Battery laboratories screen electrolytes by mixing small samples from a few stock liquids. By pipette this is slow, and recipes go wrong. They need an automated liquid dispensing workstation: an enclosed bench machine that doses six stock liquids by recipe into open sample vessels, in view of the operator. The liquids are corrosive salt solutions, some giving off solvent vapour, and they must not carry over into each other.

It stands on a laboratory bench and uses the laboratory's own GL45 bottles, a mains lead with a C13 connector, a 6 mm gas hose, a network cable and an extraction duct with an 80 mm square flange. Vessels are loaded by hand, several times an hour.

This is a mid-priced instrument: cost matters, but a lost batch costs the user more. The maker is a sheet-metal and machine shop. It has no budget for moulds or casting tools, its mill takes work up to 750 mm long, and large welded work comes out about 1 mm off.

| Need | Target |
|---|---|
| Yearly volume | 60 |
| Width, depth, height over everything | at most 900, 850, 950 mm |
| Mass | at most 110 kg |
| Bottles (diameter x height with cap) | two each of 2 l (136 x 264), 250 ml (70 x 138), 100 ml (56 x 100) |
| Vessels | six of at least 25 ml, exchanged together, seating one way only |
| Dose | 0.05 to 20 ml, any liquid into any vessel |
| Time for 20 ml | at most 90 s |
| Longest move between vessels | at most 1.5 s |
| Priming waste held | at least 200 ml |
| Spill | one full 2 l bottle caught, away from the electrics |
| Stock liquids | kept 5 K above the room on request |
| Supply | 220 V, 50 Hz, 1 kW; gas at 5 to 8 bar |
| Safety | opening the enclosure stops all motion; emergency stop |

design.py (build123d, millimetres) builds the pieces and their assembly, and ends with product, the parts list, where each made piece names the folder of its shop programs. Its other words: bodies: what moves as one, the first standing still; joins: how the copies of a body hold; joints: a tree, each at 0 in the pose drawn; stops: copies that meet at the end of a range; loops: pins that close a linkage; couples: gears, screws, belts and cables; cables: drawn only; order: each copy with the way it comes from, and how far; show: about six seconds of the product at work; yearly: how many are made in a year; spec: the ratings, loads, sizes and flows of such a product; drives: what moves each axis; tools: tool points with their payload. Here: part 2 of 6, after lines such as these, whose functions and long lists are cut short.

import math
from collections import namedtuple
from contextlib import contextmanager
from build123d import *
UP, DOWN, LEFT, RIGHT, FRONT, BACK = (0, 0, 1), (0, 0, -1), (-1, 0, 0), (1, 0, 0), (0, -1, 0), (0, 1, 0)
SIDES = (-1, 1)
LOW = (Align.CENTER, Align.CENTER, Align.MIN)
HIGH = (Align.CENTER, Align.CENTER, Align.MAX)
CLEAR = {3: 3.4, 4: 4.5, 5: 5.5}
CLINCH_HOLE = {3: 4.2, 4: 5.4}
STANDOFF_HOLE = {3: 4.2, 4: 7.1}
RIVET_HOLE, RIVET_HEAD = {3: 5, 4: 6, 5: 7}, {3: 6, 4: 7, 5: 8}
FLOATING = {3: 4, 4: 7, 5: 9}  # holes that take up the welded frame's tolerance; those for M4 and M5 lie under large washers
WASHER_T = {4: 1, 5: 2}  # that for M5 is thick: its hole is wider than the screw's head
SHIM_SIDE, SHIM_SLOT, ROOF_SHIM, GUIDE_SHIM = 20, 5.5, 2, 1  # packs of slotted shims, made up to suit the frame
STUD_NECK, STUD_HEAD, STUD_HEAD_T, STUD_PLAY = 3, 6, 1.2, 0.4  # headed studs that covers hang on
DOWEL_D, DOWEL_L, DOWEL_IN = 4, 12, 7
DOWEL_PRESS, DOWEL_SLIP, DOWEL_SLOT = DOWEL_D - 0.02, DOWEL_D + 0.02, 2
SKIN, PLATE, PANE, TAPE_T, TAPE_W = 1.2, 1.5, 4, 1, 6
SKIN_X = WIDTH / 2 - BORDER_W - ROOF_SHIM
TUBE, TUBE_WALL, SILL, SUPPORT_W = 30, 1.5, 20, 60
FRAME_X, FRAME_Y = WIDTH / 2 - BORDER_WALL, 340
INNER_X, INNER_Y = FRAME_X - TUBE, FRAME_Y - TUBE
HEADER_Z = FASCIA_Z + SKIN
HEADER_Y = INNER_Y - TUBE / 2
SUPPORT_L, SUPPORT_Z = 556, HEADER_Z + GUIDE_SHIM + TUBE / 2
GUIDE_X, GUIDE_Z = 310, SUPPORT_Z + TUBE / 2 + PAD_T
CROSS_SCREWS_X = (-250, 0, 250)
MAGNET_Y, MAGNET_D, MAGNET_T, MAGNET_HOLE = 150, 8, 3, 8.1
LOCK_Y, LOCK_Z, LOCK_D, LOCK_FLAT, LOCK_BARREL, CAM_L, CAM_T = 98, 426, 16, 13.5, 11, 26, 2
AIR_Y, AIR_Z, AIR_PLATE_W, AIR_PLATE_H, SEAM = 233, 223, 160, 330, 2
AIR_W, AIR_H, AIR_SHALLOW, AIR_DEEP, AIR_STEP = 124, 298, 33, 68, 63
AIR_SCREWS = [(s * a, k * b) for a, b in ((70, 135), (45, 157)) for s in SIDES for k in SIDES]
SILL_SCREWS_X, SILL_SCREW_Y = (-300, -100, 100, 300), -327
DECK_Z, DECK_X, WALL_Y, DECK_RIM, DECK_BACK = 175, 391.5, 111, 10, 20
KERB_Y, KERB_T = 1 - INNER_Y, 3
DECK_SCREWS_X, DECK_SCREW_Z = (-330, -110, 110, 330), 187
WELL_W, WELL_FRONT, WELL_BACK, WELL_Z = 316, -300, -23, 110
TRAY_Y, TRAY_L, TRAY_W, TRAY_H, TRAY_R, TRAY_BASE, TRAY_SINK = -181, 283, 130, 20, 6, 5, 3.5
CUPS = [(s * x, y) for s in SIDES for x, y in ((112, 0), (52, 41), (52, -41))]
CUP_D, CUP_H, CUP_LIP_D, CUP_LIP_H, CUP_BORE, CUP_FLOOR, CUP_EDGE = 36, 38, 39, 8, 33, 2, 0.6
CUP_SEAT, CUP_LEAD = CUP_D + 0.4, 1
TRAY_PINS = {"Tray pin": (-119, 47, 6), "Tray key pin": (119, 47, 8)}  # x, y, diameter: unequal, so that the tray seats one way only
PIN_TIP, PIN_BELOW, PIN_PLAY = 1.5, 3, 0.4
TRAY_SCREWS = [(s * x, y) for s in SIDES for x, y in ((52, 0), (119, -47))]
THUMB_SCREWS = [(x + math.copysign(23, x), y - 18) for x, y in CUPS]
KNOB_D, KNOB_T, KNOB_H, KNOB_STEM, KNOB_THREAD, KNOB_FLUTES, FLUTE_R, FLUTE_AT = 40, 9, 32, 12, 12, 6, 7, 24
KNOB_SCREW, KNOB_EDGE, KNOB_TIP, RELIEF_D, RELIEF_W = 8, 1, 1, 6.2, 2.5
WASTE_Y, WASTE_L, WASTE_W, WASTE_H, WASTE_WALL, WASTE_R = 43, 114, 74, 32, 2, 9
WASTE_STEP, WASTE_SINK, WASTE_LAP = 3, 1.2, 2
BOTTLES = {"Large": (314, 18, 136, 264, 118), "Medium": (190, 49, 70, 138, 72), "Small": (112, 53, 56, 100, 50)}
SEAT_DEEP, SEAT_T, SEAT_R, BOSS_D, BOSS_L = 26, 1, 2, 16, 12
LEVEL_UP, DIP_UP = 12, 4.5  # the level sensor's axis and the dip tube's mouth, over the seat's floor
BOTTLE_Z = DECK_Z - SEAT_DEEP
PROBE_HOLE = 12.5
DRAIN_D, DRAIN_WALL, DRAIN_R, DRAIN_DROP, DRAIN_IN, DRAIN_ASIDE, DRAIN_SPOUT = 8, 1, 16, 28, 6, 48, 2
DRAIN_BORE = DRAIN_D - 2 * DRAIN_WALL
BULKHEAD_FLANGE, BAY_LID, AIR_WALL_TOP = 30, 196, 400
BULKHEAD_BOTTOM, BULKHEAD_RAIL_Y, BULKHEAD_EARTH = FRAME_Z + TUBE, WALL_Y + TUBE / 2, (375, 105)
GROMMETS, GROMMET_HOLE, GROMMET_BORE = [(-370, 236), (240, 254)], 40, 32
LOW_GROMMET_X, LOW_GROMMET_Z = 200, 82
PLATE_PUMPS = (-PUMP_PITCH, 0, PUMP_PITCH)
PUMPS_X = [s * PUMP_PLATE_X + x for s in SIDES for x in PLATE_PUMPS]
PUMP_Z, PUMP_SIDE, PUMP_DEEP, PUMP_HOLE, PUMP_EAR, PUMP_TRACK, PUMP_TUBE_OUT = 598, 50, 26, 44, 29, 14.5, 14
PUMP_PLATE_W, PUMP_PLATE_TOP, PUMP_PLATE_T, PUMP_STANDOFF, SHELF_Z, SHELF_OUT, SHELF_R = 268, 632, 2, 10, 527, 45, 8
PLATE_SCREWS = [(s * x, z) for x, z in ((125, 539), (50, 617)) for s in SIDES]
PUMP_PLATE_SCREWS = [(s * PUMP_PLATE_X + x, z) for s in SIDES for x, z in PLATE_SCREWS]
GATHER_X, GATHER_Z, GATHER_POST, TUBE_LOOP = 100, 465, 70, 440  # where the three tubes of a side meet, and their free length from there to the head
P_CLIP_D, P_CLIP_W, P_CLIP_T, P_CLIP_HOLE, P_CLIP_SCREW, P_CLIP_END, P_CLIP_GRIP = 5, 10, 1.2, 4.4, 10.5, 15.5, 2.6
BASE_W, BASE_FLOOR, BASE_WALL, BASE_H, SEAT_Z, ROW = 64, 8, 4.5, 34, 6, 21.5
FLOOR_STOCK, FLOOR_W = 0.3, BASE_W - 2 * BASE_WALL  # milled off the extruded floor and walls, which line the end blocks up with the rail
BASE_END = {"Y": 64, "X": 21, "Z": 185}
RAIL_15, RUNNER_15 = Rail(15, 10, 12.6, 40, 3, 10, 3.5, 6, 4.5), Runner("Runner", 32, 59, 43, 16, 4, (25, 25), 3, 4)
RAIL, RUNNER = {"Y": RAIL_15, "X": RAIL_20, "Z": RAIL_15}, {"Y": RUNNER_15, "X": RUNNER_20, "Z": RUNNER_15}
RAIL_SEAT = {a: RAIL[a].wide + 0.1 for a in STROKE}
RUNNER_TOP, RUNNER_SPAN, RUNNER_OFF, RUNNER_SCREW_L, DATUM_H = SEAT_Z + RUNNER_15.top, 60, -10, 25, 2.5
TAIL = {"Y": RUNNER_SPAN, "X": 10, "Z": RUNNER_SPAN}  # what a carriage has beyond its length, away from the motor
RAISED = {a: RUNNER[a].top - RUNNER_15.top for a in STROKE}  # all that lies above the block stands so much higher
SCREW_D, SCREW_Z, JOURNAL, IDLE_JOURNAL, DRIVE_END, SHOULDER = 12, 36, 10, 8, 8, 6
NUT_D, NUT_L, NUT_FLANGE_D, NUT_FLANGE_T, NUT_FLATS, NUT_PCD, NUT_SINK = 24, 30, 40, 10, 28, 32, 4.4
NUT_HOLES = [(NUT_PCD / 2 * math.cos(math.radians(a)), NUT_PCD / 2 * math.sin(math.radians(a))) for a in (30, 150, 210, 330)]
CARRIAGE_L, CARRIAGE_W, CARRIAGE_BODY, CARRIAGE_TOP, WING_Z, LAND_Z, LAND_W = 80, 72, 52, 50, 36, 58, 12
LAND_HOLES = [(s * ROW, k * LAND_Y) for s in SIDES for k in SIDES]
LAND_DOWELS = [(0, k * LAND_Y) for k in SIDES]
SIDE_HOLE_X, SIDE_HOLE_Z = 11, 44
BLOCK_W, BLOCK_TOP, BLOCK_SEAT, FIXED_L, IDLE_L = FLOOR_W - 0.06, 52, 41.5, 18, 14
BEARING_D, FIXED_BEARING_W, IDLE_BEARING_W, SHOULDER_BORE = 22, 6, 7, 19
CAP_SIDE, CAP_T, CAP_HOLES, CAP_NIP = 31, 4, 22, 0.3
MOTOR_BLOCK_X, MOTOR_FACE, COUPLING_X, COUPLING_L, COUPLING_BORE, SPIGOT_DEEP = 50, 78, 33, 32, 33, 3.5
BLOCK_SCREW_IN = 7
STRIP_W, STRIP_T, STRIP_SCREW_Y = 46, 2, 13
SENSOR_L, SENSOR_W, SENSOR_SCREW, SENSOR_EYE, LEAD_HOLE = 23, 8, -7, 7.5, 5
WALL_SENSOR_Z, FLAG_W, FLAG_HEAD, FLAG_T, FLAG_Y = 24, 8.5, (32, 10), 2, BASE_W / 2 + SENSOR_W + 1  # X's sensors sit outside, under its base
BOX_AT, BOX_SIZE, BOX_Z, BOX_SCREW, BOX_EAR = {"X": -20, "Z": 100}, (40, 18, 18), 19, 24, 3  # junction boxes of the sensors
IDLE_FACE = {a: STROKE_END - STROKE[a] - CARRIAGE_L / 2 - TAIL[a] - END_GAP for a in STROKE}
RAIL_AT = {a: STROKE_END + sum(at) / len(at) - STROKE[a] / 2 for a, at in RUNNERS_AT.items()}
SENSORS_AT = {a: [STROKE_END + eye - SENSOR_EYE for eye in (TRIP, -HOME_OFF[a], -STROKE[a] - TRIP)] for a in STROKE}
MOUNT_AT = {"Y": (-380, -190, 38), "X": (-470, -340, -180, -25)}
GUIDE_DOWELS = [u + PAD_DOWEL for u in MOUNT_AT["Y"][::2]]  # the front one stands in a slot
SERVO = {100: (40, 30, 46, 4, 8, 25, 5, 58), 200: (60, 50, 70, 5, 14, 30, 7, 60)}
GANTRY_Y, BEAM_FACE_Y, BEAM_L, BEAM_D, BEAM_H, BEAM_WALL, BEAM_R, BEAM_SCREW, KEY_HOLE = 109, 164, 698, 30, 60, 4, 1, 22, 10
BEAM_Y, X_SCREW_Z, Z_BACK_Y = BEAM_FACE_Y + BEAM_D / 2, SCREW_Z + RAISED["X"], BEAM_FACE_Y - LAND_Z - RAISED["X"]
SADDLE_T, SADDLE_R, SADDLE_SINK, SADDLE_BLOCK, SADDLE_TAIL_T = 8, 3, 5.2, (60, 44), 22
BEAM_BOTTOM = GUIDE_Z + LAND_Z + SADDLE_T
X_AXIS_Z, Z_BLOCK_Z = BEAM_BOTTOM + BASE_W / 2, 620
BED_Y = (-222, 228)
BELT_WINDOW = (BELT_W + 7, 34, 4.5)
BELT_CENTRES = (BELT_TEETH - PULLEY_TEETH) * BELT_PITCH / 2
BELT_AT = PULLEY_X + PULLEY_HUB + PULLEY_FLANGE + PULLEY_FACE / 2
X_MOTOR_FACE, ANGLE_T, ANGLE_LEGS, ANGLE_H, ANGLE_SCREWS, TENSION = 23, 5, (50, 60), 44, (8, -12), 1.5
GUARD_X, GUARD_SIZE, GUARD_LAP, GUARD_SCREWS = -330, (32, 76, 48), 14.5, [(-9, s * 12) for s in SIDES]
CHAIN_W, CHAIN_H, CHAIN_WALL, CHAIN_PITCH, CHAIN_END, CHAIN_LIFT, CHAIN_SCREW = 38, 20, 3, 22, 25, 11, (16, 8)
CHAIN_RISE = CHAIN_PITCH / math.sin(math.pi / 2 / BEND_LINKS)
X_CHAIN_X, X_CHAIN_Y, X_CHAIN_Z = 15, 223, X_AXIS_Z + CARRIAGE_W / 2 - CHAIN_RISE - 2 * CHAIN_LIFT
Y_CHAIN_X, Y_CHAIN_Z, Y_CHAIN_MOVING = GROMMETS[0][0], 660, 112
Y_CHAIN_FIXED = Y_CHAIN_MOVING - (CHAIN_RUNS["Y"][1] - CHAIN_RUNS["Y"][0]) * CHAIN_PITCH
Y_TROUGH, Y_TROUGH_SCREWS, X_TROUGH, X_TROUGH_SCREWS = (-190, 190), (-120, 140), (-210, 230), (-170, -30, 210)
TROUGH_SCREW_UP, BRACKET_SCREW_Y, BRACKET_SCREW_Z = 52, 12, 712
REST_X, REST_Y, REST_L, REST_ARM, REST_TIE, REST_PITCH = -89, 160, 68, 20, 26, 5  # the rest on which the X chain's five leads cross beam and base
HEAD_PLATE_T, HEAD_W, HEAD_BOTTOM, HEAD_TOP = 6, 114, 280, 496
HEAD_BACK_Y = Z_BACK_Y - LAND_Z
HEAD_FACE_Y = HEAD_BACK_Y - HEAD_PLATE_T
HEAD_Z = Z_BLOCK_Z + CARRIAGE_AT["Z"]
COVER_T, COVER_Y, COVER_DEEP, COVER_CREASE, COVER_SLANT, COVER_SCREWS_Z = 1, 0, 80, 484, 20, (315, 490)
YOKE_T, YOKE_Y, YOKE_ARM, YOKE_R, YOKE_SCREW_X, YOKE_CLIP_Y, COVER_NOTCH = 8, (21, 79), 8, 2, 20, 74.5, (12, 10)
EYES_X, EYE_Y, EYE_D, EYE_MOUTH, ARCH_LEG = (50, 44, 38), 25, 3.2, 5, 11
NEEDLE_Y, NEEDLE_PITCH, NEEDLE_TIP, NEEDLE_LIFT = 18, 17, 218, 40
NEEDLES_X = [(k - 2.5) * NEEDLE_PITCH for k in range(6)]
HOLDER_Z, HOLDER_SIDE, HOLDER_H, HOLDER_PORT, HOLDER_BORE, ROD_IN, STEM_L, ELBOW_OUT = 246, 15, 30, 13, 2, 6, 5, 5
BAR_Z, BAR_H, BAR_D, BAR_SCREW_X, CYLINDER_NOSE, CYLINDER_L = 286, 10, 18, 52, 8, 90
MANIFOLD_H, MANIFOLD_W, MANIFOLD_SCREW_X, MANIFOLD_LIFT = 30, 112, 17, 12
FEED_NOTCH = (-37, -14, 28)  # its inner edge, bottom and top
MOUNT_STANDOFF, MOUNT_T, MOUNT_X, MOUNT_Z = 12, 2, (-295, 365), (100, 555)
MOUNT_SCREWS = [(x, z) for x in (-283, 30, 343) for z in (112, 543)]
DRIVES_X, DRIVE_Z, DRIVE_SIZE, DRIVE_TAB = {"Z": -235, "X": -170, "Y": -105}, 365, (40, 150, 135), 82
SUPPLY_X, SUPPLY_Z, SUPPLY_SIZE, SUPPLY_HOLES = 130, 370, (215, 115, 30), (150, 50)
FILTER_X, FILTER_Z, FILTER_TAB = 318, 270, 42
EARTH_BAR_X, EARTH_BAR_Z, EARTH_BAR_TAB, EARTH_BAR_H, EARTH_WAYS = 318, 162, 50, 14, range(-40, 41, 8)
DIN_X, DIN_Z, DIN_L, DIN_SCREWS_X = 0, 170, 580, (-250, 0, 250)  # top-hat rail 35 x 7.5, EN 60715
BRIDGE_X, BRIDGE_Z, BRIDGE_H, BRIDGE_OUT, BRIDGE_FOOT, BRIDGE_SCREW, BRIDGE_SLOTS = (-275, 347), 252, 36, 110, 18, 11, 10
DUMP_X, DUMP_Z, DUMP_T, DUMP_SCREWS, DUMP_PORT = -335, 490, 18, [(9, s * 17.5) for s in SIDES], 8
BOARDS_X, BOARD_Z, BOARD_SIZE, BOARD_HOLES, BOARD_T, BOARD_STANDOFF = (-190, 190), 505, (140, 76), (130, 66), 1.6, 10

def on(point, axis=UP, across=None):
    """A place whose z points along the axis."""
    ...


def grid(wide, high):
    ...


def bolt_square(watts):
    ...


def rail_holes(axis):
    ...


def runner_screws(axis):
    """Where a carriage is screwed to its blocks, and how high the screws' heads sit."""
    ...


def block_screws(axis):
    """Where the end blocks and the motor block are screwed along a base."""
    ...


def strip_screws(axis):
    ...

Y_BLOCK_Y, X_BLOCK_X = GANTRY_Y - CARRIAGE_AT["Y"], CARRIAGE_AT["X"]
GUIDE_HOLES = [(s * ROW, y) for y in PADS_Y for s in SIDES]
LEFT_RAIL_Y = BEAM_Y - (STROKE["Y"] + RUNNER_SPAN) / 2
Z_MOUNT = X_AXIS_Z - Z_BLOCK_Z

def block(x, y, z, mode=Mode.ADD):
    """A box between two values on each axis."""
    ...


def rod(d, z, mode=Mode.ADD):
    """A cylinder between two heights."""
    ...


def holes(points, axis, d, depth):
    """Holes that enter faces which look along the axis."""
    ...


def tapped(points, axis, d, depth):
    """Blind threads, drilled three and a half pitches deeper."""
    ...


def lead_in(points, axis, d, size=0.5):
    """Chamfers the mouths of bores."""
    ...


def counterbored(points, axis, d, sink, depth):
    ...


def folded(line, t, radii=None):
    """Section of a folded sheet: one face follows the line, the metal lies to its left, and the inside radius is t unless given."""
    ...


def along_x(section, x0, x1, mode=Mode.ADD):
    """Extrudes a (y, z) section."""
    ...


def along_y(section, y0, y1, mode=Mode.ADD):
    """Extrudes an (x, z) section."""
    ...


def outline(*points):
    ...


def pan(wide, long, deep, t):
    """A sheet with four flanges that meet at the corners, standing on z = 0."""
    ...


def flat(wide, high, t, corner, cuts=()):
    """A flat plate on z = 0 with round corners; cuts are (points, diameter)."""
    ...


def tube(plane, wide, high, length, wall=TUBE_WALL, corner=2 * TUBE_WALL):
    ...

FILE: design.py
def make_air_cheek():
    half = AIR_H / 2 + SKIN
    with BuildPart() as cheek:
        extrude(outline((0, half), (0, -half), (AIR_DEEP + SKIN, -half), (AIR_DEEP + SKIN, AIR_STEP + SKIN), (AIR_SHALLOW + SKIN, AIR_STEP + SKIN), (AIR_SHALLOW + SKIN, half)), amount=SKIN, dir=UP)
    return cheek.part


# ---------------------------------------------------------------- wet space

def seat_bore(size):
    return BOTTLES[size][2] + 2


def seat_way(size, s):
    """The way from a seat's middle to its level sensor and its drain, on the cabinet's left or right."""
    return Vector(-s, 0, 0) if size == "Small" else Vector(FRONT)


def drain_line(size, s):
    """From the underside of a seat's floor, at the edge, down and through the nearest wall of the well"""
    x, y, *_ = BOTTLES[size]
    top = Vector(s * x, y, BOTTLE_Z - SEAT_T) + seat_way(size, s) * (seat_bore(size) / 2 - DRAIN_IN)
    line = [top, top + Vector(DOWN) * DRAIN_DROP]
    if size == "Medium":
        line.append(line[-1] + Vector(-s * DRAIN_ASIDE, 0, 0))
    x, y, z = line[-1]
    return line + [Vector(s * (WELL_W / 2 - DRAIN_SPOUT), y, z) if size == "Large" else Vector(x, WELL_BACK - DRAIN_SPOUT, z)]


def make_deck():
    """A tray whose top lies on z = 0; with the kerb it has a rim all round, so that a spill can leave only for the well. The welds in its corners and the sealant along wall, posts and fascia are not drawn"""
    t, side = PLATE, (KERB_Y, WALL_Y - 2 * PLATE)
    with BuildPart() as deck:
        block((-SKIN_X, SKIN_X), (-FRAME_Y, side[0]), (-t, 0))
        along_y(folded([(-DECK_X, DECK_RIM), (-DECK_X, -t), (DECK_X, -t), (DECK_X, DECK_RIM)], t), *side)
        along_x(folded([(side[1] - 10, -t), (WALL_Y, -t), (WALL_Y, DECK_BACK)], t), 2 * t - DECK_X, DECK_X - 2 * t)
        for s in SIDES:
            block((s * DECK_X, s * (DECK_X - t)), (side[1], WALL_Y - t - 0.2), (t, DECK_RIM))
        block((t + 0.2 - DECK_X, DECK_X - t - 0.2), (WALL_Y - t, WALL_Y), (t, DECK_BACK))
        with BuildSketch():
            with Locations((0, (WELL_FRONT + WELL_BACK) / 2)):
                RectangleRounded(WELL_W, WELL_BACK - WELL_FRONT, 1)
            with Locations((0, WASTE_Y)):
                RectangleRounded(WASTE_L - 2 * WASTE_STEP + 0.6, WASTE_W - 2 * WASTE_STEP + 0.6, WASTE_R - WASTE_STEP)
            for size, (x, y, *_) in BOTTLES.items():
                with Locations((-x, y), (x, y)):
                    Circle(seat_bore(size) / 2 + SEAT_T + 0.1)
            with Locations(*[(x, SILL_SCREW_Y) for x in SILL_SCREWS_X]):
                Circle(CLEAR[4] / 2)
        extrude(amount=-t, mode=Mode.SUBTRACT)
        holes([(x, WALL_Y, DECK_SCREW_Z - DECK_Z) for x in DECK_SCREWS_X], BACK, CLINCH_HOLE[4], t)
    return deck.part


def make_deck_kerb():
    """Welded tight across the deck between its side rims, behind the door"""
    return flat(2 * (DECK_X - PLATE), DECK_RIM, KERB_T, PLATE)


def make_waste_plate():
    """Welded tight under the deck, it is the floor of the hollow that locates the waste box"""
    return flat(WASTE_L + 2 * WASTE_LAP, WASTE_W + 2 * WASTE_LAP, PLATE, WASTE_R)


def make_well():
    """Catches spills, and holds 2.5 l below the seats' floors; the gaps at its corners are welded shut, and the beads are not drawn"""
    origin = Vector(0, (WELL_FRONT + WELL_BACK) / 2, WELL_Z - PLATE)
    with BuildPart() as well:
        add(pan(WELL_W + 2 * PLATE, WELL_BACK - WELL_FRONT + 2 * PLATE, DECK_Z - WELL_Z, PLATE))
        for x, y, d in TRAY_PINS.values():
            holes([(x, y + TRAY_Y - origin.Y, 0)], DOWN, d + 0.1, PLATE)
        for *_, bend, spout in [drain_line(size, s) for size in BOTTLES for s in SIDES]:
            holes([spout - origin], spout - bend, DRAIN_D + 0.1, DRAIN_SPOUT + PLATE)
    return well.part


def make_drain(size, s=1):
    """A bent tube whose upper end lies at the origin"""
    line = drain_line(size, s)
    with BuildPart() as drain:
        with BuildLine() as path:
            FilletPolyline(*[p - line[0] for p in line], radius=DRAIN_R)
        with BuildSketch():
            Circle(DRAIN_D / 2)
            Circle(DRAIN_BORE / 2, mode=Mode.SUBTRACT)
        sweep(path=path.wire())
    return drain.part


def make_large_drain():
    return make_drain("Large")


def make_left_medium_drain():
    return make_drain("Medium", -1)


def make_right_medium_drain():
    return make_drain("Medium")


def make_small_drain():
    return make_drain("Small")


def make_seat(size):
    """A spun cup, welded tight into the deck, that leads the heater's warmth to the bottle; the level sensor looks through its wall along x,
    the drain lies under the bottle's heel, and the Pt100 comes through its middle"""
    r = seat_bore(size) / 2
    with BuildPart() as seat:
        revolve(Plane.XZ * folded([(r, SEAT_DEEP), (r, 0), (0, 0)], SEAT_T, [SEAT_R]), Axis.Z)
        holes([(r + SEAT_T, 0, LEVEL_UP)], RIGHT, BOSS_D, 4 * SEAT_T)
        holes([(r - DRAIN_IN, 0, 0)], UP, DRAIN_BORE, SEAT_T)
        holes([(0, 0, 0)], UP, PROBE_HOLE, SEAT_T)
    return seat.part


def make_large_seat():
    return make_seat("Large")


def make_medium_seat():
    return make_seat("Medium")


def make_small_seat():
    return make_seat("Small")


def pin_holes(play):
    return [([(x, y)], d + play) for x, y, d in TRAY_PINS.values()]


def make_tray():
    t = TRAY_H - TRAY_BASE
    with BuildPart() as tray:
        add(flat(TRAY_L, TRAY_W, t, TRAY_R, [(CUPS, CUP_SEAT), ([(0, 0)], KNOB_SCREW), *pin_holes(PIN_PLAY)]))
        lead_in([(x, y, t) for x, y in CUPS], UP, CUP_SEAT, CUP_LEAD)
        counterbored([(x, y, t) for x, y in TRAY_SCREWS + THUMB_SCREWS], UP, 3, TRAY_SINK, t)
    return tray.part


def make_tray_base():
    return flat(TRAY_L, TRAY_W, TRAY_BASE, TRAY_R, [(TRAY_SCREWS + THUMB_SCREWS, 3), (CUPS, 12), *pin_holes(2 * PIN_PLAY)])


def make_tray_knob():
    with BuildPart() as knob:
        rod(KNOB_D, (KNOB_H - KNOB_T, KNOB_H))
        chamfer(knob.edges().filter_by(GeomType.CIRCLE), KNOB_EDGE)
        rod(KNOB_STEM, (0, KNOB_H - KNOB_T))
        rod(KNOB_SCREW, (-KNOB_THREAD, 0))
        chamfer(knob.edges().group_by(Axis.Z)[0], KNOB_TIP)
        with BuildSketch(Plane.XY.offset(-RELIEF_W)):  # thread relief
            Circle(RELIEF_D)
            Circle(RELIEF_D / 2, mode=Mode.SUBTRACT)
        extrude(amount=RELIEF_W, mode=Mode.SUBTRACT)
        with PolarLocations(FLUTE_AT, KNOB_FLUTES):
            Hole(FLUTE_R)
    return knob.part


def make_pin(name):
    """Stands through the well's floor, and is welded tight all round under it."""
    with BuildPart() as pin:
        rod(TRAY_PINS[name][2], (-PIN_BELOW, TRAY_H))
        chamfer(pin.edges().group_by(Axis.Z)[-1], PIN_TIP)
    return pin.part


def make_tray_pin():
    return make_pin("Tray pin")


def make_tray_key_pin():
    return make_pin("Tray key pin")


def make_sample_cup():
    with BuildPart() as cup:
        rod(CUP_D, (0, CUP_H))
        chamfer(cup.edges().group_by(Axis.Z)[0], CUP_EDGE)
        rod(CUP_LIP_D, (CUP_H - CUP_LIP_H, CUP_H))
        chamfer(cup.edges().group_by(Axis.Z)[-1], CUP_EDGE)
        rod(CUP_BORE, (CUP_FLOOR, CUP_H), Mode.SUBTRACT)
    return cup.part


def make_waste_box():
    """Holds 230 ml; the step under it drops into the deck."""
    with BuildPart() as box:
        add(flat(WASTE_L, WASTE_W, WASTE_H, WASTE_R))
        with BuildSketch():
            RectangleRounded(WASTE_L - 2 * WASTE_STEP, WASTE_W - 2 * WASTE_STEP, WASTE_R - WASTE_STEP)
        extrude(amount=-WASTE_SINK)
        with BuildSketch(Plane.XY.offset(WASTE_WALL)):
            RectangleRounded(WASTE_L - 2 * WASTE_WALL, WASTE_W - 2 * WASTE_WALL, WASTE_R - WASTE_WALL)
        extrude(amount=WASTE_H, mode=Mode.SUBTRACT)
    return box.part


def make_bulkhead():
    """Parts the wet space from the electrical bay; its foot stands on the bulkhead rail, its lid is screwed up to the rear header, and its face lies on y = 0."""
    t, low, high = SKIN, BULKHEAD_BOTTOM, HEADER_Z
    air_y, air_wall = AIR_Y - WALL_Y, INNER_Y - WALL_Y - 0.5
    with BuildPart() as wall:
        along_x(folded([(BAY_LID, high), (0, high), (0, low), (BULKHEAD_FLANGE, low)], t), 2 * t - FRAME_X, FRAME_X - 2 * t)
        extrude(Plane.XY.offset(low + 2 * t) * folded([(-FRAME_X, BULKHEAD_FLANGE), (-FRAME_X, 0), (FRAME_X, 0), (FRAME_X, BULKHEAD_FLANGE)], t), amount=high - low - 4 * t, dir=UP)
        block((-FRAME_X, t - FRAME_X), (BULKHEAD_FLANGE, air_wall), (low + 2 * t, AIR_WALL_TOP))
        block((-FRAME_X, t - FRAME_X), (air_y - AIR_W / 2 - 2, air_y + AIR_W / 2 + 2), (AIR_Z - AIR_H / 2 - 2, AIR_Z + AIR_H / 2 + 2), Mode.SUBTRACT)
        holes([(-FRAME_X, air_y + y, AIR_Z + z) for y, z in AIR_SCREWS], LEFT, CLINCH_HOLE[3], t)
        with BuildSketch(Plane.XZ):
            with Locations(*[(x, PUMP_Z) for x in PUMPS_X]):
                RectangleRounded(PUMP_HOLE + 2, PUMP_HOLE + 2, 2)
            with Locations(*PUMP_PLATE_SCREWS, *MOUNT_SCREWS):
                Circle(STANDOFF_HOLE[4] / 2)
            with Locations(*[(x, DECK_SCREW_Z) for x in DECK_SCREWS_X]):
                Circle(CLEAR[4] / 2)
            with Locations(*[(s * (GATHER_X + P_CLIP_SCREW), GATHER_Z) for s in SIDES]):
                Circle(CLINCH_HOLE[4] / 2)
            with Locations(*[(DUMP_X - x, DUMP_Z + z) for x, z in DUMP_SCREWS]):
                Circle(STANDOFF_HOLE[3] / 2)
            with Locations(*[(s * LOW_GROMMET_X, LOW_GROMMET_Z) for s in SIDES]):
                Circle(GROMMET_HOLE / 2)
            with Locations(BULKHEAD_EARTH):
                Circle(4 / 2)
            with Locations(*[(s * (FRAME_X + t - LOCK_BARREL - CAM_T / 2 - 0.6), LOCK_Z) for s in SIDES]):  # the locks' cams turn into these slots
                SlotOverall(2 * CAM_L + 4, CAM_T + 1.2, rotation=90)
        extrude(amount=-t, mode=Mode.SUBTRACT)
        holes([(x, y - WALL_Y, z) for x in CROSS_SCREWS_X for y, z in ((BULKHEAD_RAIL_Y, low + t), (HEADER_Y, high))], UP, FLOATING[4], t)
        holes([(x, y - WALL_Y, high) for x, y in GROMMETS], UP, GROMMET_HOLE, t)
    return wall.part


def make_pump_plate():
    """Carries three pumps on y = 0, and their tubes on the shelf under them."""
    t = PUMP_PLATE_T
    with BuildPart() as plate:
        along_x(folded([(0, PUMP_PLATE_TOP), (0, SHELF_Z), (-SHELF_OUT, SHELF_Z)], t), -PUMP_PLATE_W / 2, PUMP_PLATE_W / 2)
        fillet(plate.edges().filter_by(Axis.Z).group_by(Axis.Y)[0], SHELF_R)
        fillet(plate.edges().filter_by(Axis.Y).group_by(Axis.Z)[-1], 3)
        holes([(x, 0, PUMP_Z + s * PUMP_EAR) for x in PLATE_PUMPS for s in SIDES], FRONT, CLINCH_HOLE[3], t)
        holes([(x, 0, z) for x, z in PLATE_SCREWS], FRONT, CLEAR[4], t)
        with BuildSketch(Plane.XZ):
            with Locations(*[(x, PUMP_Z) for x in PLATE_PUMPS]):
                RectangleRounded(PUMP_HOLE, PUMP_HOLE, 2)
        extrude(amount=-t, mode=Mode.SUBTRACT)
    return plate.part


# ---------------------------------------------------------------- slide modules

def base_section():
    """The channel as it is extruded."""
    w, inner = BASE_W / 2, FLOOR_W / 2 - FLOOR_STOCK
    side = [(w, 0), (w, BASE_H), (inner, BASE_H), (inner, BASE_FLOOR + FLOOR_STOCK)]
    return side + [(-y, z) for y, z in side[::-1]]


def guide_dowel_holes(at):
    """A reamed hole and a slot, so that two dowels line a Y guide up without fixing their distance."""
    front, rear = [at + u for u in GUIDE_DOWELS]
    holes([(rear, 0, SEAT_Z)], UP, DOWEL_SLIP, SEAT_Z)
    with BuildSketch(mode=Mode.PRIVATE) as slot:
        with Locations((front, 0)):
            SlotCenterToCenter(DOWEL_SLOT, DOWEL_SLIP)
    extrude(slot.sketch, amount=SEAT_Z, mode=Mode.SUBTRACT)


def make_base(axis):
    """An extruded channel, whose floor, walls and seat for the rail are milled together."""
    w, ends = BASE_W / 2, (IDLE_FACE[axis] - IDLE_L, BASE_END[axis])
    with BuildPart() as base:
        along_x(outline(*base_section()), *ends)
        block(ends, (-FLOOR_W / 2, FLOOR_W / 2), (BASE_FLOOR, BASE_H), Mode.SUBTRACT)
        block(ends, (-RAIL_SEAT[axis] / 2, RAIL_SEAT[axis] / 2), (SEAT_Z, BASE_FLOOR), Mode.SUBTRACT)
        holes([(RAIL_AT[axis] + x, 0, SEAT_Z) for x in rail_holes(axis)], UP, RAIL[axis].screw, SEAT_Z)
        holes([(x, s * ROW, BASE_FLOOR) for x in block_screws(axis) for s in SIDES], UP, 4, BASE_FLOOR)
        if axis == "X":
            holes([(x + SENSOR_SCREW, w, WALL_SENSOR_Z) for x in SENSORS_AT[axis]], BACK, 3, BASE_WALL)
        else:
            holes([(x + SENSOR_SCREW, ROW, BASE_FLOOR) for x in SENSORS_AT[axis]], UP, 3, BASE_FLOOR)
            holes([(x, w, BASE_FLOOR + SENSOR_W / 2) for x in SENSORS_AT[axis]], BACK, LEAD_HOLE, BASE_WALL)  # sensor leads
        if axis == "Y":
            guide_dowel_holes(0)
        else:
            holes([(BOX_AT[axis] + s * BOX_SCREW, w, BOX_Z) for s in SIDES], BACK, 3, BASE_WALL)
        if axis == "Z":
            holes([(Z_MOUNT + y, x, BASE_FLOOR) for x, y in LAND_HOLES], UP, CLEAR[5], BASE_FLOOR)
            holes([(Z_MOUNT + y, x, SEAT_Z) for x, y in LAND_DOWELS], UP, DOWEL_SLIP, SEAT_Z)
        else:
            counterbored([(x, s * ROW, BASE_FLOOR) for x in MOUNT_AT[axis] for s in SIDES], UP, 4, 4.4, BASE_FLOOR)
    return base.part


def make_y_base():
    return make_base("Y")


def make_x_base():
    return make_base("X")


def make_z_base():
    return make_base("Z")


def make_carriage(axis="Y"):
    """Sits on the rail's blocks, with a shoulder against their datum side, and holds the ball nut; its two lands reach past the cover strip. Y and Z share one."""
    half, body, wing, runner = CARRIAGE_L / 2, CARRIAGE_BODY / 2, CARRIAGE_W / 2, RUNNER[axis]
    ends, (screws, heads) = (-half - TAIL[axis], half), runner_screws(axis)
    side = [(body, RUNNER_TOP), (body, WING_Z), (wing, WING_Z), (wing, LAND_Z), (wing - LAND_W, LAND_Z), (wing - LAND_W, CARRIAGE_TOP)]
    with BuildPart() as carriage:
        along_x(outline(*side, *[(-y, z) for y, z in side[::-1]]), *ends)
        block(ends, (-body, -runner.wide / 2), (RUNNER_TOP - DATUM_H, RUNNER_TOP))
        if axis == "X":
            block(ends, (wing, FLAG_Y), (WING_Z, LAND_Z))
            for y, way in ((-wing, FRONT), (FLAG_Y, BACK)):  # chain bracket and flag
                tapped([(s * SIDE_HOLE_X, y, SIDE_HOLE_Z) for s in SIDES], way, 3, 8)
        else:
            tapped([(0, ROW, RUNNER_TOP)], DOWN, 5, 13.5)  # sensor dog
        holes([(half, 0, SCREW_Z)], RIGHT, SCREW_D + 2, CARRIAGE_L + TAIL[axis])
        holes([(half, 0, SCREW_Z)], RIGHT, NUT_D, NUT_L + 1)
        lead_in([(half, 0, SCREW_Z)], RIGHT, NUT_D)
        tapped([(half, y, SCREW_Z + z) for y, z in NUT_HOLES], RIGHT, 4, 12)
        counterbored([(x, y, CARRIAGE_TOP) for x, y in screws], UP, runner.screw, CARRIAGE_TOP - heads, CARRIAGE_TOP - RUNNER_TOP)
        tapped([(x, y, LAND_Z) for x, y in LAND_HOLES], UP, 5, 12)
        holes([(x, y, LAND_Z) for x, y in LAND_DOWELS], UP, DOWEL_PRESS, LAND_Z - WING_Z)
        lead_in([(x, y, LAND_Z) for x, y in LAND_DOWELS], UP, DOWEL_PRESS, 0.3)
    return carriage.part


def make_x_carriage():
    return make_carriage("X")


def make_x_flag():
    """The dog of X: its screws lie on y = 0, and its finger passes 1 under the sensors."""
    with BuildPart() as flag:
        with BuildSketch() as shape:
            Rectangle(*FLAG_HEAD)
            Rectangle(FLAG_W, SIDE_HOLE_Z + RAISED["X"] - WALL_SENSOR_Z + SENSOR_W / 2, align=(Align.CENTER, Align.MAX))
            fillet(shape.vertices(), 1)
        extrude(amount=FLAG_T)
        holes([(s * SIDE_HOLE_X, 0, FLAG_T) for s in SIDES], UP, CLEAR[3], FLAG_T)
    return flag.part


def end_block(x, top=BLOCK_TOP, screws_at=BLOCK_SCREW_IN):
    """What every block has: it is a slip fit between the base's milled walls, and two sunk screws hold it down."""
    with BuildPart(mode=Mode.PRIVATE) as body:
        block(x, (-BLOCK_W / 2, BLOCK_W / 2), (BASE_FLOOR, top))
        counterbored([(screws_at, s * ROW, top) for s in SIDES], UP, 4, top - BLOCK_SEAT, top - BASE_FLOOR)
    return body.part

def make_fixed_block(axis="Y"):
    """The bearing pair stands a little proud of it, so that the cap clamps the outer rings. Y and Z share one."""
    long, screw_z, top = FIXED_L - CAP_NIP, SCREW_Z + RAISED[axis], BLOCK_TOP + RAISED[axis]
    with BuildPart() as housing:
        add(end_block((0, long), top))
        holes([(long, 0, screw_z)], RIGHT, SHOULDER_BORE, long)
        holes([(long, 0, screw_z)], RIGHT, BEARING_D, long - SHOULDER)
        lead_in([(long, 0, screw_z)], RIGHT, BEARING_D)
        tapped([(long, y, screw_z + z) for y, z in grid(CAP_HOLES, CAP_HOLES)], RIGHT, 3, 6.5)
        tapped([(strip_screws(axis)[1], s * STRIP_SCREW_Y, top) for s in SIDES], UP, 3, 7)
    return housing.part


def make_x_fixed_block():
    return make_fixed_block("X")


def make_idle_block(axis="Y"):
    """Y and Z share one."""
    screw_z, top = SCREW_Z + RAISED[axis], BLOCK_TOP + RAISED[axis]
    with BuildPart() as housing:
        add(end_block((-IDLE_L, 0), top, -BLOCK_SCREW_IN))
        holes([(0, 0, screw_z)], RIGHT, BEARING_D, IDLE_L)
        lead_in([(-IDLE_L, 0, screw_z)], LEFT, BEARING_D)
        tapped([(-BLOCK_SCREW_IN, s * STRIP_SCREW_Y, top) for s in SIDES], UP, 3, 7)
    return housing.part


def make_x_idle_block():
    return make_idle_block("X")


def make_motor_block(watts):
    flange, spigot, _, screw, *_ = SERVO[watts]
    long, top = MOTOR_FACE - MOTOR_BLOCK_X, SCREW_Z + flange / 2 + 2
    with BuildPart() as mount:
        add(end_block((0, long), top))
        if flange > BLOCK_W:  # the wide flange overhangs the base's end, and holds the whole depth of the motor's threads
            block((BASE_END["Y"] - MOTOR_BLOCK_X, long), (-BASE_W / 2, BASE_W / 2), (top - BASE_W, top))
            holes([(long, 0, SCREW_Z)], RIGHT, COUPLING_BORE, long)
            holes([(long, 0, SCREW_Z)], RIGHT, spigot, SPIGOT_DEEP)
        else:
            holes([(long, 0, SCREW_Z)], RIGHT, spigot, long)
        lead_in([(long, 0, SCREW_Z)], RIGHT, spigot)
        tapped([(long, y, SCREW_Z + z) for y, z in grid(bolt_square(watts), bolt_square(watts))], RIGHT, screw, 10.5 if screw == 5 else 9)
    return mount.part


def make_y_motor_block():
    return make_motor_block(200)


def make_z_motor_block():
    return make_motor_block(100)


def make_bearing_cap():
    return flat(CAP_SIDE, CAP_SIDE, CAP_T, 3, [([(0, 0)], SHOULDER_BORE - 1), (grid(CAP_HOLES, CAP_HOLES), CLEAR[3])])


def make_strip(axis):
    start = IDLE_FACE[axis] - IDLE_L
    with BuildPart() as strip:
        block((start, FIXED_L), (-STRIP_W / 2, STRIP_W / 2), (0, STRIP_T))
        fillet(strip.edges().filter_by(Axis.Z), 2)
        holes([(x, s * STRIP_SCREW_Y, STRIP_T) for x in strip_screws(axis) for s in SIDES], UP, CLEAR[3], STRIP_T)
    return strip.part


def make_y_strip():
    return make_strip("Y")


def make_x_strip():
    return make_strip("X")


def make_z_strip():
    return make_strip("Z")


# ---------------------------------------------------------------- gantry

def make_rail_bed():
    """Carries the plain Y rail at the height of the driven one; x runs toward the cabinet's back."""
    with BuildPart() as bed:
        block(BED_Y, (-SUPPORT_W / 2, SUPPORT_W / 2), (0, BASE_FLOOR))
        block(BED_Y, (-RAIL_SEAT["Y"] / 2, RAIL_SEAT["Y"] / 2), (SEAT_Z, BASE_FLOOR), Mode.SUBTRACT)
        holes([(LEFT_RAIL_Y + x, 0, SEAT_Z) for x in rail_holes("Y")], UP, 3, SEAT_Z)
        counterbored([(y, x, BASE_FLOOR) for x, y in GUIDE_HOLES], UP, 4, 4.4, BASE_FLOOR)
        guide_dowel_holes(Y_BLOCK_Y)
    return bed.part


def make_saddle():
    """Joins the Y carriage's lands to the beam; x runs toward the cabinet's back."""
    beam = BEAM_Y - GANTRY_Y
    with BuildPart() as saddle:
        block((-ROW - 8, beam + BEAM_D / 2), (-CARRIAGE_W / 2, CARRIAGE_W / 2), (0, SADDLE_T))
        fillet(saddle.edges().filter_by(Axis.Z), SADDLE_R)
        counterbored([(x, y, SADDLE_T) for x, y in LAND_HOLES], UP, 5, SADDLE_SINK, SADDLE_T)
        holes([(x, y, SADDLE_T) for x, y in LAND_DOWELS], UP, DOWEL_SLIP, SADDLE_T)
        holes([(beam, s * BEAM_SCREW, SADDLE_T) for s in SIDES], UP, 5, SADDLE_T)
    return saddle.part


SADDLE_BLOCK_H = BEAM_BOTTOM - GUIDE_Z - RUNNER_TOP


def make_saddle_block():
    """Joins the plain rail's two blocks to the beam, which lies over the rear one."""
    wide, long = SADDLE_BLOCK
    with BuildPart() as saddle:
        Box(wide, long, SADDLE_BLOCK_H, align=LOW)
        block((-wide / 2, wide / 2), (-long / 2 - RUNNER_SPAN, 0), (0, SADDLE_TAIL_T))
        counterbored([(x, y, SADDLE_BLOCK_H) for x, y in grid(*RUNNER_15.holes)], UP, 3, SADDLE_BLOCK_H - SADDLE_TAIL_T, SADDLE_BLOCK_H)
        holes([(x, y - RUNNER_SPAN, SADDLE_TAIL_T) for x, y in grid(*RUNNER_15.holes)], UP, CLEAR[3], SADDLE_TAIL_T)
        tapped([(s * BEAM_SCREW, 0, SADDLE_BLOCK_H) for s in SIDES], UP, 5, 11)
        tapped([(-wide / 2, s * BRACKET_SCREW_Y, BRACKET_SCREW_Z - GUIDE_Z - RUNNER_TOP) for s in SIDES], LEFT, 4, 9)
    return saddle.part


def make_beam():
    """An aluminium tube behind the X module; the belt passes through a window near its left end."""
    axis_z, belt = X_AXIS_Z - BEAM_BOTTOM - BEAM_H / 2, X_BLOCK_X - BELT_AT
    feet = [s * GUIDE_X + k * BEAM_SCREW for s in SIDES for k in SIDES]
    with BuildPart() as beam:
        add(tube(Plane.YZ, BEAM_D, BEAM_H, BEAM_L, BEAM_WALL, BEAM_R))
        holes([(x, 0, -BEAM_H / 2) for x in feet], DOWN, CLEAR[5], BEAM_WALL)
        holes([(x, 0, BEAM_H / 2) for x in feet], UP, KEY_HOLE, BEAM_WALL)
        holes([(X_BLOCK_X - u, -BEAM_D / 2, axis_z + s * ROW) for u in MOUNT_AT["X"] for s in SIDES], FRONT, 4, BEAM_WALL)
        holes([(X_BLOCK_X - u, BEAM_D / 2, axis_z) for u in ANGLE_SCREWS], BACK, 4, BEAM_WALL)
        holes([(x, BEAM_D / 2, X_CHAIN_Z + TROUGH_SCREW_UP - BEAM_BOTTOM - BEAM_H / 2) for x in X_TROUGH_SCREWS], BACK, 4, BEAM_WALL)
        for s in SIDES:
            holes([(GUARD_X + x, s * BEAM_D / 2, axis_z + z) for x, z in GUARD_SCREWS], (0, s, 0), 3, BEAM_WALL)
        with BuildSketch(Plane.XZ):
            with Locations((belt, axis_z)):
                RectangleRounded(*BELT_WINDOW)
        extrude(amount=BEAM_D, both=True, mode=Mode.SUBTRACT)
    return beam.part


def make_motor_angle():
    """Carries the X motor behind the beam, in slots that tension the belt; the motor's face is x = 0 and the beam's z = 0."""
    along, out = ANGLE_LEGS
    axis_z = X_SCREW_Z + BEAM_D - BELT_CENTRES
    with BuildPart() as angle:
        along_y(outline((ANGLE_T, 0), (ANGLE_T - along, 0), (ANGLE_T - along, -ANGLE_T), (0, -ANGLE_T), (0, -out), (ANGLE_T, -out)), -ANGLE_H / 2, ANGLE_H / 2)
        holes([(u - X_MOTOR_FACE, 0, 0) for u in ANGLE_SCREWS], UP, CLEAR[4], ANGLE_T)
        with BuildSketch(Plane.YZ):
            with Locations((0, axis_z)):
                SlotCenterToCenter(2 * TENSION, SERVO[100][1] + 0.2, rotation=90)
                with GridLocations(bolt_square(100), bolt_square(100), 2, 2):
                    SlotCenterToCenter(2 * TENSION, CLEAR[4], rotation=90)
        extrude(amount=ANGLE_T, mode=Mode.SUBTRACT)
    return angle.part


def make_belt_guard():
    """A hood that reaches over a pulley to the bearing cap or the motor angle; its foot lies on y = 0 and shuts half of the beam's open end."""
    t, (long, out, high) = COVER_T, GUARD_SIZE
    end = -BEAM_L / 2 - GUARD_X - 2 * t
    with BuildPart() as guard:
        extrude(Plane.XY.offset(2 * t - high / 2) * folded([(end, GUARD_LAP), (end, -t), (0, -t), (0, -out), (long, -out)], t), amount=high - 4 * t, dir=UP)
        along_y(folded([(long, high / 2), (0, high / 2), (0, -high / 2), (long, -high / 2)], t), 2 * t - out, -3 * t)
        holes([(x, 0, z) for x, z in GUARD_SCREWS], BACK, CLEAR[3], t)
    return guard.part


def chain_screws(end=0):
    """The two screws of an end link whose pivot lies at end along the chain."""
    return [(end - CHAIN_SCREW[0], s * CHAIN_SCREW[1]) for s in SIDES]


Y_TROUGH_REACH = -GUIDE_X - SUPPORT_W / 2 - Y_CHAIN_X
X_TROUGH_REACH = X_CHAIN_Y - BEAM_FACE_Y - BEAM_D
X_BRACKET_Y = Z_BACK_Y + LAND_Z - SIDE_HOLE_Z


def make_y_trough():
    """The chain lies on z = 0 about x = 0."""
    lip, screws = -CHAIN_W / 2 - 3.5, SUPPORT_Z - Y_CHAIN_Z
    with BuildPart() as trough:
        along_y(folded([(Y_TROUGH_REACH, screws - 9), (Y_TROUGH_REACH, 0), (lip, 0), (lip, 12)], PLATE), *Y_TROUGH)
        holes([(Y_TROUGH_REACH, y, screws) for y in Y_TROUGH_SCREWS], RIGHT, CLEAR[4], PLATE)
        holes([(x, -y, 0) for y, x in chain_screws(-Y_CHAIN_FIXED)], UP, CLEAR[3], PLATE)
    return trough.part


def make_y_chain_bracket():
    """The chain's moving end lies on z = 0 about x = 0; an arm reaches back under the beam to the saddle block."""
    screws, start = BRACKET_SCREW_Z - Y_CHAIN_Z - CHAIN_RISE, Y_CHAIN_MOVING + 3
    with BuildPart() as bracket:
        along_y(folded([(Y_TROUGH_REACH, screws - 14), (Y_TROUGH_REACH, 0), (-CHAIN_W / 2, 0)], PLATE), start, Y_CHAIN_MOVING + CHAIN_END + TONGUE_L)
        block((Y_TROUGH_REACH - PLATE, Y_TROUGH_REACH), (start, BEAM_Y + BRACKET_SCREW_Y + 8), (screws - 14, screws + 14))
        holes([(Y_TROUGH_REACH, BEAM_Y + s * BRACKET_SCREW_Y, screws) for s in SIDES], RIGHT, CLEAR[4], PLATE)
        holes([(x, -y, 0) for y, x in chain_screws(-Y_CHAIN_MOVING)], UP, CLEAR[3], PLATE)
    return bracket.part


def make_x_trough():
    """The chain lies on z = 0 about y = 0."""
    lip = CHAIN_W / 2 + 5
    with BuildPart() as trough:
        along_x(folded([(-X_TROUGH_REACH, TROUGH_SCREW_UP + 8), (-X_TROUGH_REACH, -PLATE), (lip, -PLATE), (lip, 12)], PLATE), *X_TROUGH)
        holes([(x, -X_TROUGH_REACH, TROUGH_SCREW_UP) for x in X_TROUGH_SCREWS], FRONT, CLEAR[4], PLATE)
        holes([(x, y, 0) for x, y in chain_screws(X_CHAIN_X)], UP, CLEAR[3], PLATE)
    return trough.part


def make_x_chain_bracket():
    """Reaches from the X carriage over the beam to the chain's moving end; the leads come back over a rest at its side, which keeps them off the beam and the base."""
    screws, rest = X_BRACKET_Y - X_CHAIN_Y, REST_Y - X_CHAIN_Y
    with BuildPart() as bracket:
        block((-SIDE_HOLE_X - 7, SIDE_HOLE_X + 7), (screws - 8, screws + 16), (0, STRIP_T))
        block((X_CHAIN_X - CHAIN_END, SIDE_HOLE_X + 7), (screws, CHAIN_W / 2), (0, STRIP_T))
        block((REST_X, 0), (rest - REST_ARM / 2, rest + REST_ARM / 2), (0, STRIP_T))
        block((REST_X - TONGUE_W / 2, REST_X + TONGUE_W / 2), (rest - REST_L / 2, rest + REST_L / 2), (0, STRIP_T))
        fillet(bracket.edges().filter_by(Axis.Z), 3)
        holes([(x, y, STRIP_T) for x, y in chain_screws(X_CHAIN_X) + [(s * SIDE_HOLE_X, screws) for s in SIDES]], UP, CLEAR[3], STRIP_T)
    return bracket.part


# ---------------------------------------------------------------- head

def make_head_plate():
    """Flat, with y up from the middle of the Z carriage"""
    t = HEAD_PLATE_T
    with BuildPart() as plate:
        block((-HEAD_W / 2, HEAD_W / 2), (HEAD_BOTTOM - HEAD_Z, HEAD_TOP - HEAD_Z), (0, t))
        holes([(y, x, t) for x, y in LAND_HOLES], UP, CLEAR[5], t)
        holes([(y, x, t) for x, y in LAND_DOWELS], UP, DOWEL_SLIP, t)
        holes([(s * BAR_SCREW_X, BAR_Z + BAR_H / 2 - HEAD_Z, t) for s in SIDES], UP, CLEAR[4], t)
        holes([(s * MANIFOLD_SCREW_X, 0, t) for s in SIDES], UP, 3, t)
        with BuildSketch():
            with Locations((0, (BAR_Z - HEAD_Z) / 2 - 5)):
                RectangleRounded(HEAD_W - 40, 80, 8)
            with Locations(FEED_NOTCH[:2]):  # for the manifold's plug and air elbow
                RectangleRounded(HEAD_W / 2, FEED_NOTCH[2] - FEED_NOTCH[1], 3, align=(Align.MAX, Align.MIN))
        extrude(amount=t, mode=Mode.SUBTRACT)
        for s in SIDES:
            tapped([(s * HEAD_W / 2, z - HEAD_Z, t / 2) for z in COVER_SCREWS_Z], (s, 0, 0), 3, 7)
        tapped([(s * YOKE_SCREW_X, HEAD_TOP - HEAD_Z, t / 2) for s in SIDES], BACK, 3, 9)
    return plate.part


def make_tube_yoke():
    """Lies on the head plate's top edge. A clip on each arm takes the pull of three tubes, which arch from there into the eyes and slide in the acetal as their needles dip"""
    half, (front, rear) = HEAD_W / 2, YOKE_Y
    eyes = [(s * x, EYE_Y, YOKE_T) for s in SIDES for x in EYES_X]
    with BuildPart() as yoke:
        with BuildSketch() as shape:
            side = [(half, front), (half, rear), (half - YOKE_ARM, rear), (half - YOKE_ARM, HEAD_BACK_Y)]
            Polygon(*side, *[(-x, y) for x, y in side[::-1]], align=None)
            fillet(shape.vertices(), YOKE_R)
        extrude(amount=YOKE_T)
        holes(eyes, UP, EYE_D, YOKE_T)
        for z, way in ((YOKE_T, UP), (0, DOWN)):
            lead_in([(x, y, z) for x, y, _ in eyes], way, EYE_D, (EYE_MOUTH - EYE_D) / 2)
        holes([(s * YOKE_SCREW_X, HEAD_FACE_Y + HEAD_PLATE_T / 2, YOKE_T) for s in SIDES], UP, CLEAR[3], YOKE_T)
        for s in SIDES:
            holes([(s * half, YOKE_CLIP_Y, YOKE_T / 2)], (s, 0, 0), 4, YOKE_ARM)
    return yoke.part


def make_cylinder_bar():
    """Takes the noses of the six cylinders, M8 x 1, on y = 0"""
    back = HEAD_FACE_Y - NEEDLE_Y
    with BuildPart() as bar:
        block((-HEAD_W / 2, HEAD_W / 2), (back - BAR_D, back), (0, BAR_H))
        holes([(x, 0, BAR_H) for x in NEEDLES_X], UP, CYLINDER_NOSE, BAR_H)
        tapped([(s * BAR_SCREW_X, back, BAR_H / 2) for s in SIDES], BACK, 4, 9)
    return bar.part


def make_needle_holder():
    """Leads the liquid from the elbow at its front to the needle under it; it turns on its rod while that is pushed out past its neighbours."""
    half = HOLDER_SIDE / 2
    with BuildPart() as holder:
        Box(HOLDER_SIDE, HOLDER_SIDE, HOLDER_H, align=LOW)
        tapped([(0, 0, HOLDER_H)], UP, 4, ROD_IN + 2)
        tapped([(0, 0, 0)], DOWN, 5, STEM_L + 1.2)
        tapped([(0, -half, HOLDER_PORT)], FRONT, 5, STEM_L + 1.2)
        holes([(0, 0, 0)], DOWN, HOLDER_BORE, HOLDER_PORT)
    return holder.part


def make_head_cover():
    """Its face lies on y = 0 and its lower edge on z = 0; the liquid tubes come in behind its slanted top, and stay when it is taken off."""
    t, half, crease = COVER_T, HEAD_W / 2 + COVER_T, COVER_CREASE - HEAD_BOTTOM
    top = crease + COVER_SLANT
    with BuildPart() as cover:
        extrude(folded([(-half, COVER_DEEP), (-half, 0), (half, 0), (half, COVER_DEEP)], t), amount=crease - 1, dir=UP)
        along_x(folded([(COVER_SLANT, top), (0, crease), (0, crease - 10)], t), 2 * t - half, half - 2 * t)
        for x in (-half, half - t):
            along_x(outline((2 * t, crease - 1), (COVER_DEEP, crease - 1), (COVER_DEEP, top), (COVER_SLANT + 1, top), (2 * t, crease + 1)), x, x + t)
        block((-half, half), (COVER_DEEP - COVER_NOTCH[0], COVER_DEEP), (top - COVER_NOTCH[1], top), Mode.SUBTRACT)  # for the tubes' clips
        holes([(half, HEAD_FACE_Y + HEAD_PLATE_T / 2 - COVER_Y, z - HEAD_BOTTOM) for z in COVER_SCREWS_Z], RIGHT, CLEAR[3], 2 * half)
    return cover.part


# ---------------------------------------------------------------- electrical bay

TABBED = [(x, DRIVE_Z, DRIVE_TAB) for x in DRIVES_X.values()] + [(FILTER_X, FILTER_Z, FILTER_TAB), (EARTH_BAR_X, EARTH_BAR_Z, EARTH_BAR_TAB)]
TAB_SCREWS = [(x, z + s * tab) for x, z, tab in TABBED for s in SIDES]
BRIDGE_SCREWS = [(x + s * BRIDGE_SCREW, BRIDGE_Z) for s, x in zip(SIDES, BRIDGE_X)]
MOUNT_NUTS = TAB_SCREWS + BRIDGE_SCREWS + [(x, DIN_Z) for x in DIN_SCREWS_X]
SUPPLY_SCREWS = [(SUPPLY_X + x, SUPPLY_Z + z) for x, z in grid(*SUPPLY_HOLES)]
BOARD_SCREWS = [(at + x, BOARD_Z + z) for at in BOARDS_X for x, z in grid(*BOARD_HOLES)]


def make_mounting_plate():
    with BuildPart() as plate:
        block(MOUNT_X, MOUNT_Z, (0, MOUNT_T))
        fillet(plate.edges().filter_by(Axis.Z), 4)
        for points, d in ((MOUNT_SCREWS + SUPPLY_SCREWS, CLEAR[4]), (MOUNT_NUTS, CLINCH_HOLE[4]), (BOARD_SCREWS, STANDOFF_HOLE[3])):
            holes([(x, z, MOUNT_T) for x, z in points], UP, d, MOUNT_T)
    return plate.part


def make_loom_bridge():
    """Its feet stand on y = 0; the mains loom is tied to its inner face and the signal loom to its outer one."""
    (left, right), out = BRIDGE_X, BRIDGE_OUT
    with BuildPart() as bridge:
        extrude(folded([(left - BRIDGE_FOOT, 0), (left, 0), (left, out), (right, out), (right, 0), (right + BRIDGE_FOOT, 0)], PLATE), amount=BRIDGE_H / 2, both=True)
        holes([(x, 0, 0) for x, _ in BRIDGE_SCREWS], FRONT, CLEAR[4], PLATE)
        with BuildSketch(Plane.XZ.offset(-out)):
            with Locations(((left + right) / 2, 0)):
                with GridLocations((right - left) // BRIDGE_SLOTS, BRIDGE_H - 10, BRIDGE_SLOTS, 2):
                    SlotOverall(8, 3)
        extrude(amount=-PLATE, mode=Mode.SUBTRACT)
    return bridge.part


def make_pump_board():
    return flat(*BOARD_SIZE, BOARD_T, 3, [(grid(*BOARD_HOLES), 3.2)])


# ---------------------------------------------------------------- bought: fasteners

def hexagon(flats, z, mode=Mode.ADD):
    with BuildSketch(mode=Mode.PRIVATE) as shape:
        RegularPolygon(flats / 2, 6, major_radius=False)
    extrude(Pos(0, 0, min(z)) * shape.sketch, amount=abs(z[1] - z[0]), dir=UP, mode=mode)


def slab(wide, high, corner, z, mode=Mode.ADD):
    """A round-cornered box between two heights."""
    with BuildSketch(mode=Mode.PRIVATE) as shape:
        RectangleRounded(wide, high, corner)
    extrude(Pos(0, 0, min(z)) * shape.sketch, amount=abs(z[1] - z[0]), dir=UP, mode=mode)


def turned(*profile):
    """Revolves (r, z) points about z."""
    with BuildPart(mode=Mode.PRIVATE) as body:
        revolve(Plane.XZ * outline(*profile), Axis.Z)
    return body.part


def ring(bore, outer, z):
    return turned((bore / 2, z[0]), (outer / 2, z[0]), (outer / 2, z[1]), (bore / 2, z[1]))


def shank(d, length):
    return [(d / 2, 0), (d / 2, 0.12 * d - length), (0.38 * d, -length), (0, -length)]


def make_cap_screw(d, length):
    head, key = {3: (5.5, 2.5), 4: (7, 3), 5: (8.5, 4)}[d]
    with BuildPart() as screw:
        add(turned((0, d), (0.45 * head, d), (head / 2, 0.9 * d), (head / 2, 0), *shank(d, length)))
        hexagon(key, (0.45 * d, d), Mode.SUBTRACT)
    return screw.part


def make_button_screw(d, length):
    head, high, key = {3: (5.7, 1.65, 2), 4: (7.6, 2.2, 2.5)}[d]
    with BuildPart() as screw:
        with BuildSketch(Plane.XZ):
            with BuildLine():
                Polyline((head / 2, 0.15 * high), (head / 2, 0), *shank(d, length), (0, high), (0.2 * head, high))
                RadiusArc((0.2 * head, high), (head / 2, 0.15 * high), 0.6 * head)
            make_face()
        revolve(axis=Axis.Z)
        hexagon(key, (0.4 * high, high), Mode.SUBTRACT)
    return screw.part


def make_countersunk_screw(d, length):
    with BuildPart() as screw:
        add(turned((0, 0), (1.12 * d, 0), (d / 2, -0.62 * d), *shank(d, length)[1:]))
        hexagon(2, (-1.3, 0), Mode.SUBTRACT)
    return screw.part


def make_nut(flats, d, high):
    with BuildPart() as nut:
        hexagon(flats, (0, high))
        rod(d, (0, high), Mode.SUBTRACT)
    return nut.part


def make_flange_nut():
    with BuildPart() as nut:
        add(make_nut(5.5, 3, 3.7))
        add(ring(3, 8, (0, 0.8)))
    return nut.part


def make_nyloc_nut():
    with BuildPart() as nut:
        add(make_nut(7, 4, 3.2))
        add(turned((2, 3.2), (3.3, 3.2), (3.3, 4.5), (2.8, 5), (2, 5)))
    return nut.part


def make_weld_nut():
    with BuildPart() as nut:
        Box(7, 7, 3.5, align=LOW)
        rod(4, (0, 3.5), Mode.SUBTRACT)
    return nut.part


RIVET_L, RIVET_THREAD = {3: 7, 4: 8, 5: 9.5}, {3: 3.7, 4: 4.5, 5: 5.5}


def make_rivet_nut(d):
    """At its set length, flush with z = 0 so that a sheet bears on head and tube; the collar that it folds behind the wall is not drawn"""
    r, head, neck, end = RIVET_HOLE[d] / 2, RIVET_HEAD[d] / 2, d / 2 + 0.35, -RIVET_L[d]
    return turned((neck, 0), (head, 0), (r, r - head), (r, end + 0.4), (r - 0.4, end), (d / 2, end), (d / 2, end + RIVET_THREAD[d]), (neck, end + RIVET_THREAD[d]))


def make_clinch_nut(d):
    body, high = {3: (6.3, 1.5), 4: (7.9, 2)}[d]
    return turned((d / 2, -0.9), (CLINCH_HOLE[d] / 2, -0.9), (CLINCH_HOLE[d] / 2, 0), (body / 2, 0), (body / 2, high), (d / 2, high))


def make_standoff(d, length):
    return ring(d, STANDOFF_HOLE[d], (0, length))


STUD_FLANGE, LUG_T, LUG_L, LUG_R = 1, 0.8, 19, 2.5


def make_weld_stud(d, length):
    r = d / 2
    return turned((0, 0), (r + 0.75, 0), (r + 0.75, STUD_FLANGE), (r, STUD_FLANGE), (r, length - 0.1 * d), (0.4 * d, length), (0, length))


def make_earth_stud():
    return turned((0, 0), (2, 0), (2, 11.52), (1.55, 12), (0, 12))


def make_earth_lock_washer():
    return ring(4.3, 8, (0, LUG_T))


def make_earth_lug():
    with BuildPart() as terminal:
        rod(8, (0, LUG_T))
        block((0, 10), (-2, 2), (0, LUG_T))
        with Locations(on((LUG_L, 0, LUG_R), RIGHT)):
            Cylinder(LUG_R, 10, align=HIGH)
        rod(4.3, (0, LUG_T), Mode.SUBTRACT)
    return terminal.part


def make_dowel(d=DOWEL_D, length=DOWEL_L):
    with BuildPart() as pin:
        rod(d, (0, length))
        chamfer(pin.edges().filter_by(GeomType.CIRCLE), d / 10)
    return pin.part


def make_magnet():
    with BuildPart() as magnet:
        rod(MAGNET_D, (0, MAGNET_T))
        chamfer(magnet.edges().filter_by(GeomType.CIRCLE), 0.15)
    return magnet.part


def make_large_washer(d):
    return ring(d + 0.3, 3 * d, (0, WASHER_T[d]))


SMALL_WASHER_T, POST_STUD, POST_THREAD = 0.8, 8, 10


def make_washer():
    return ring(4.3, 9, (0, SMALL_WASHER_T))


def make_shim(t):
    """A pack of leaves, whose slot opens toward +x."""
    with BuildPart() as shim:
        with BuildSketch():
            RectangleRounded(SHIM_SIDE, SHIM_SIDE, 2)
            with Locations((SHIM_SIDE / 2, 0)):
                SlotCenterToCenter(SHIM_SIDE, SHIM_SLOT, mode=Mode.SUBTRACT)
        extrude(amount=t)
    return shim.part


def make_tube_post():
    with BuildPart() as post:
        hexagon(7, (0, GATHER_POST))
        rod(4, (-POST_STUD, 0))
        chamfer(post.edges().group_by(Axis.Z)[0], 0.4)
        holes([(0, 0, GATHER_POST)], UP, 4, POST_THREAD)
    return post.part


def make_headed_stud(neck):
    r, head = STUD_NECK / 2, STUD_HEAD / 2
    return turned((0, 0), (r, 0), (r, neck), (head, neck), (head, neck + STUD_HEAD_T), (0, neck + STUD_HEAD_T))


def make_thumb_screw(length):
    """Its knurl is not drawn"""
    return turned((0, 7.5), (5.7, 7.5), (6, 7.2), (6, 5.3), (5.7, 5), (3, 5), (3, 0), *shank(3, length))
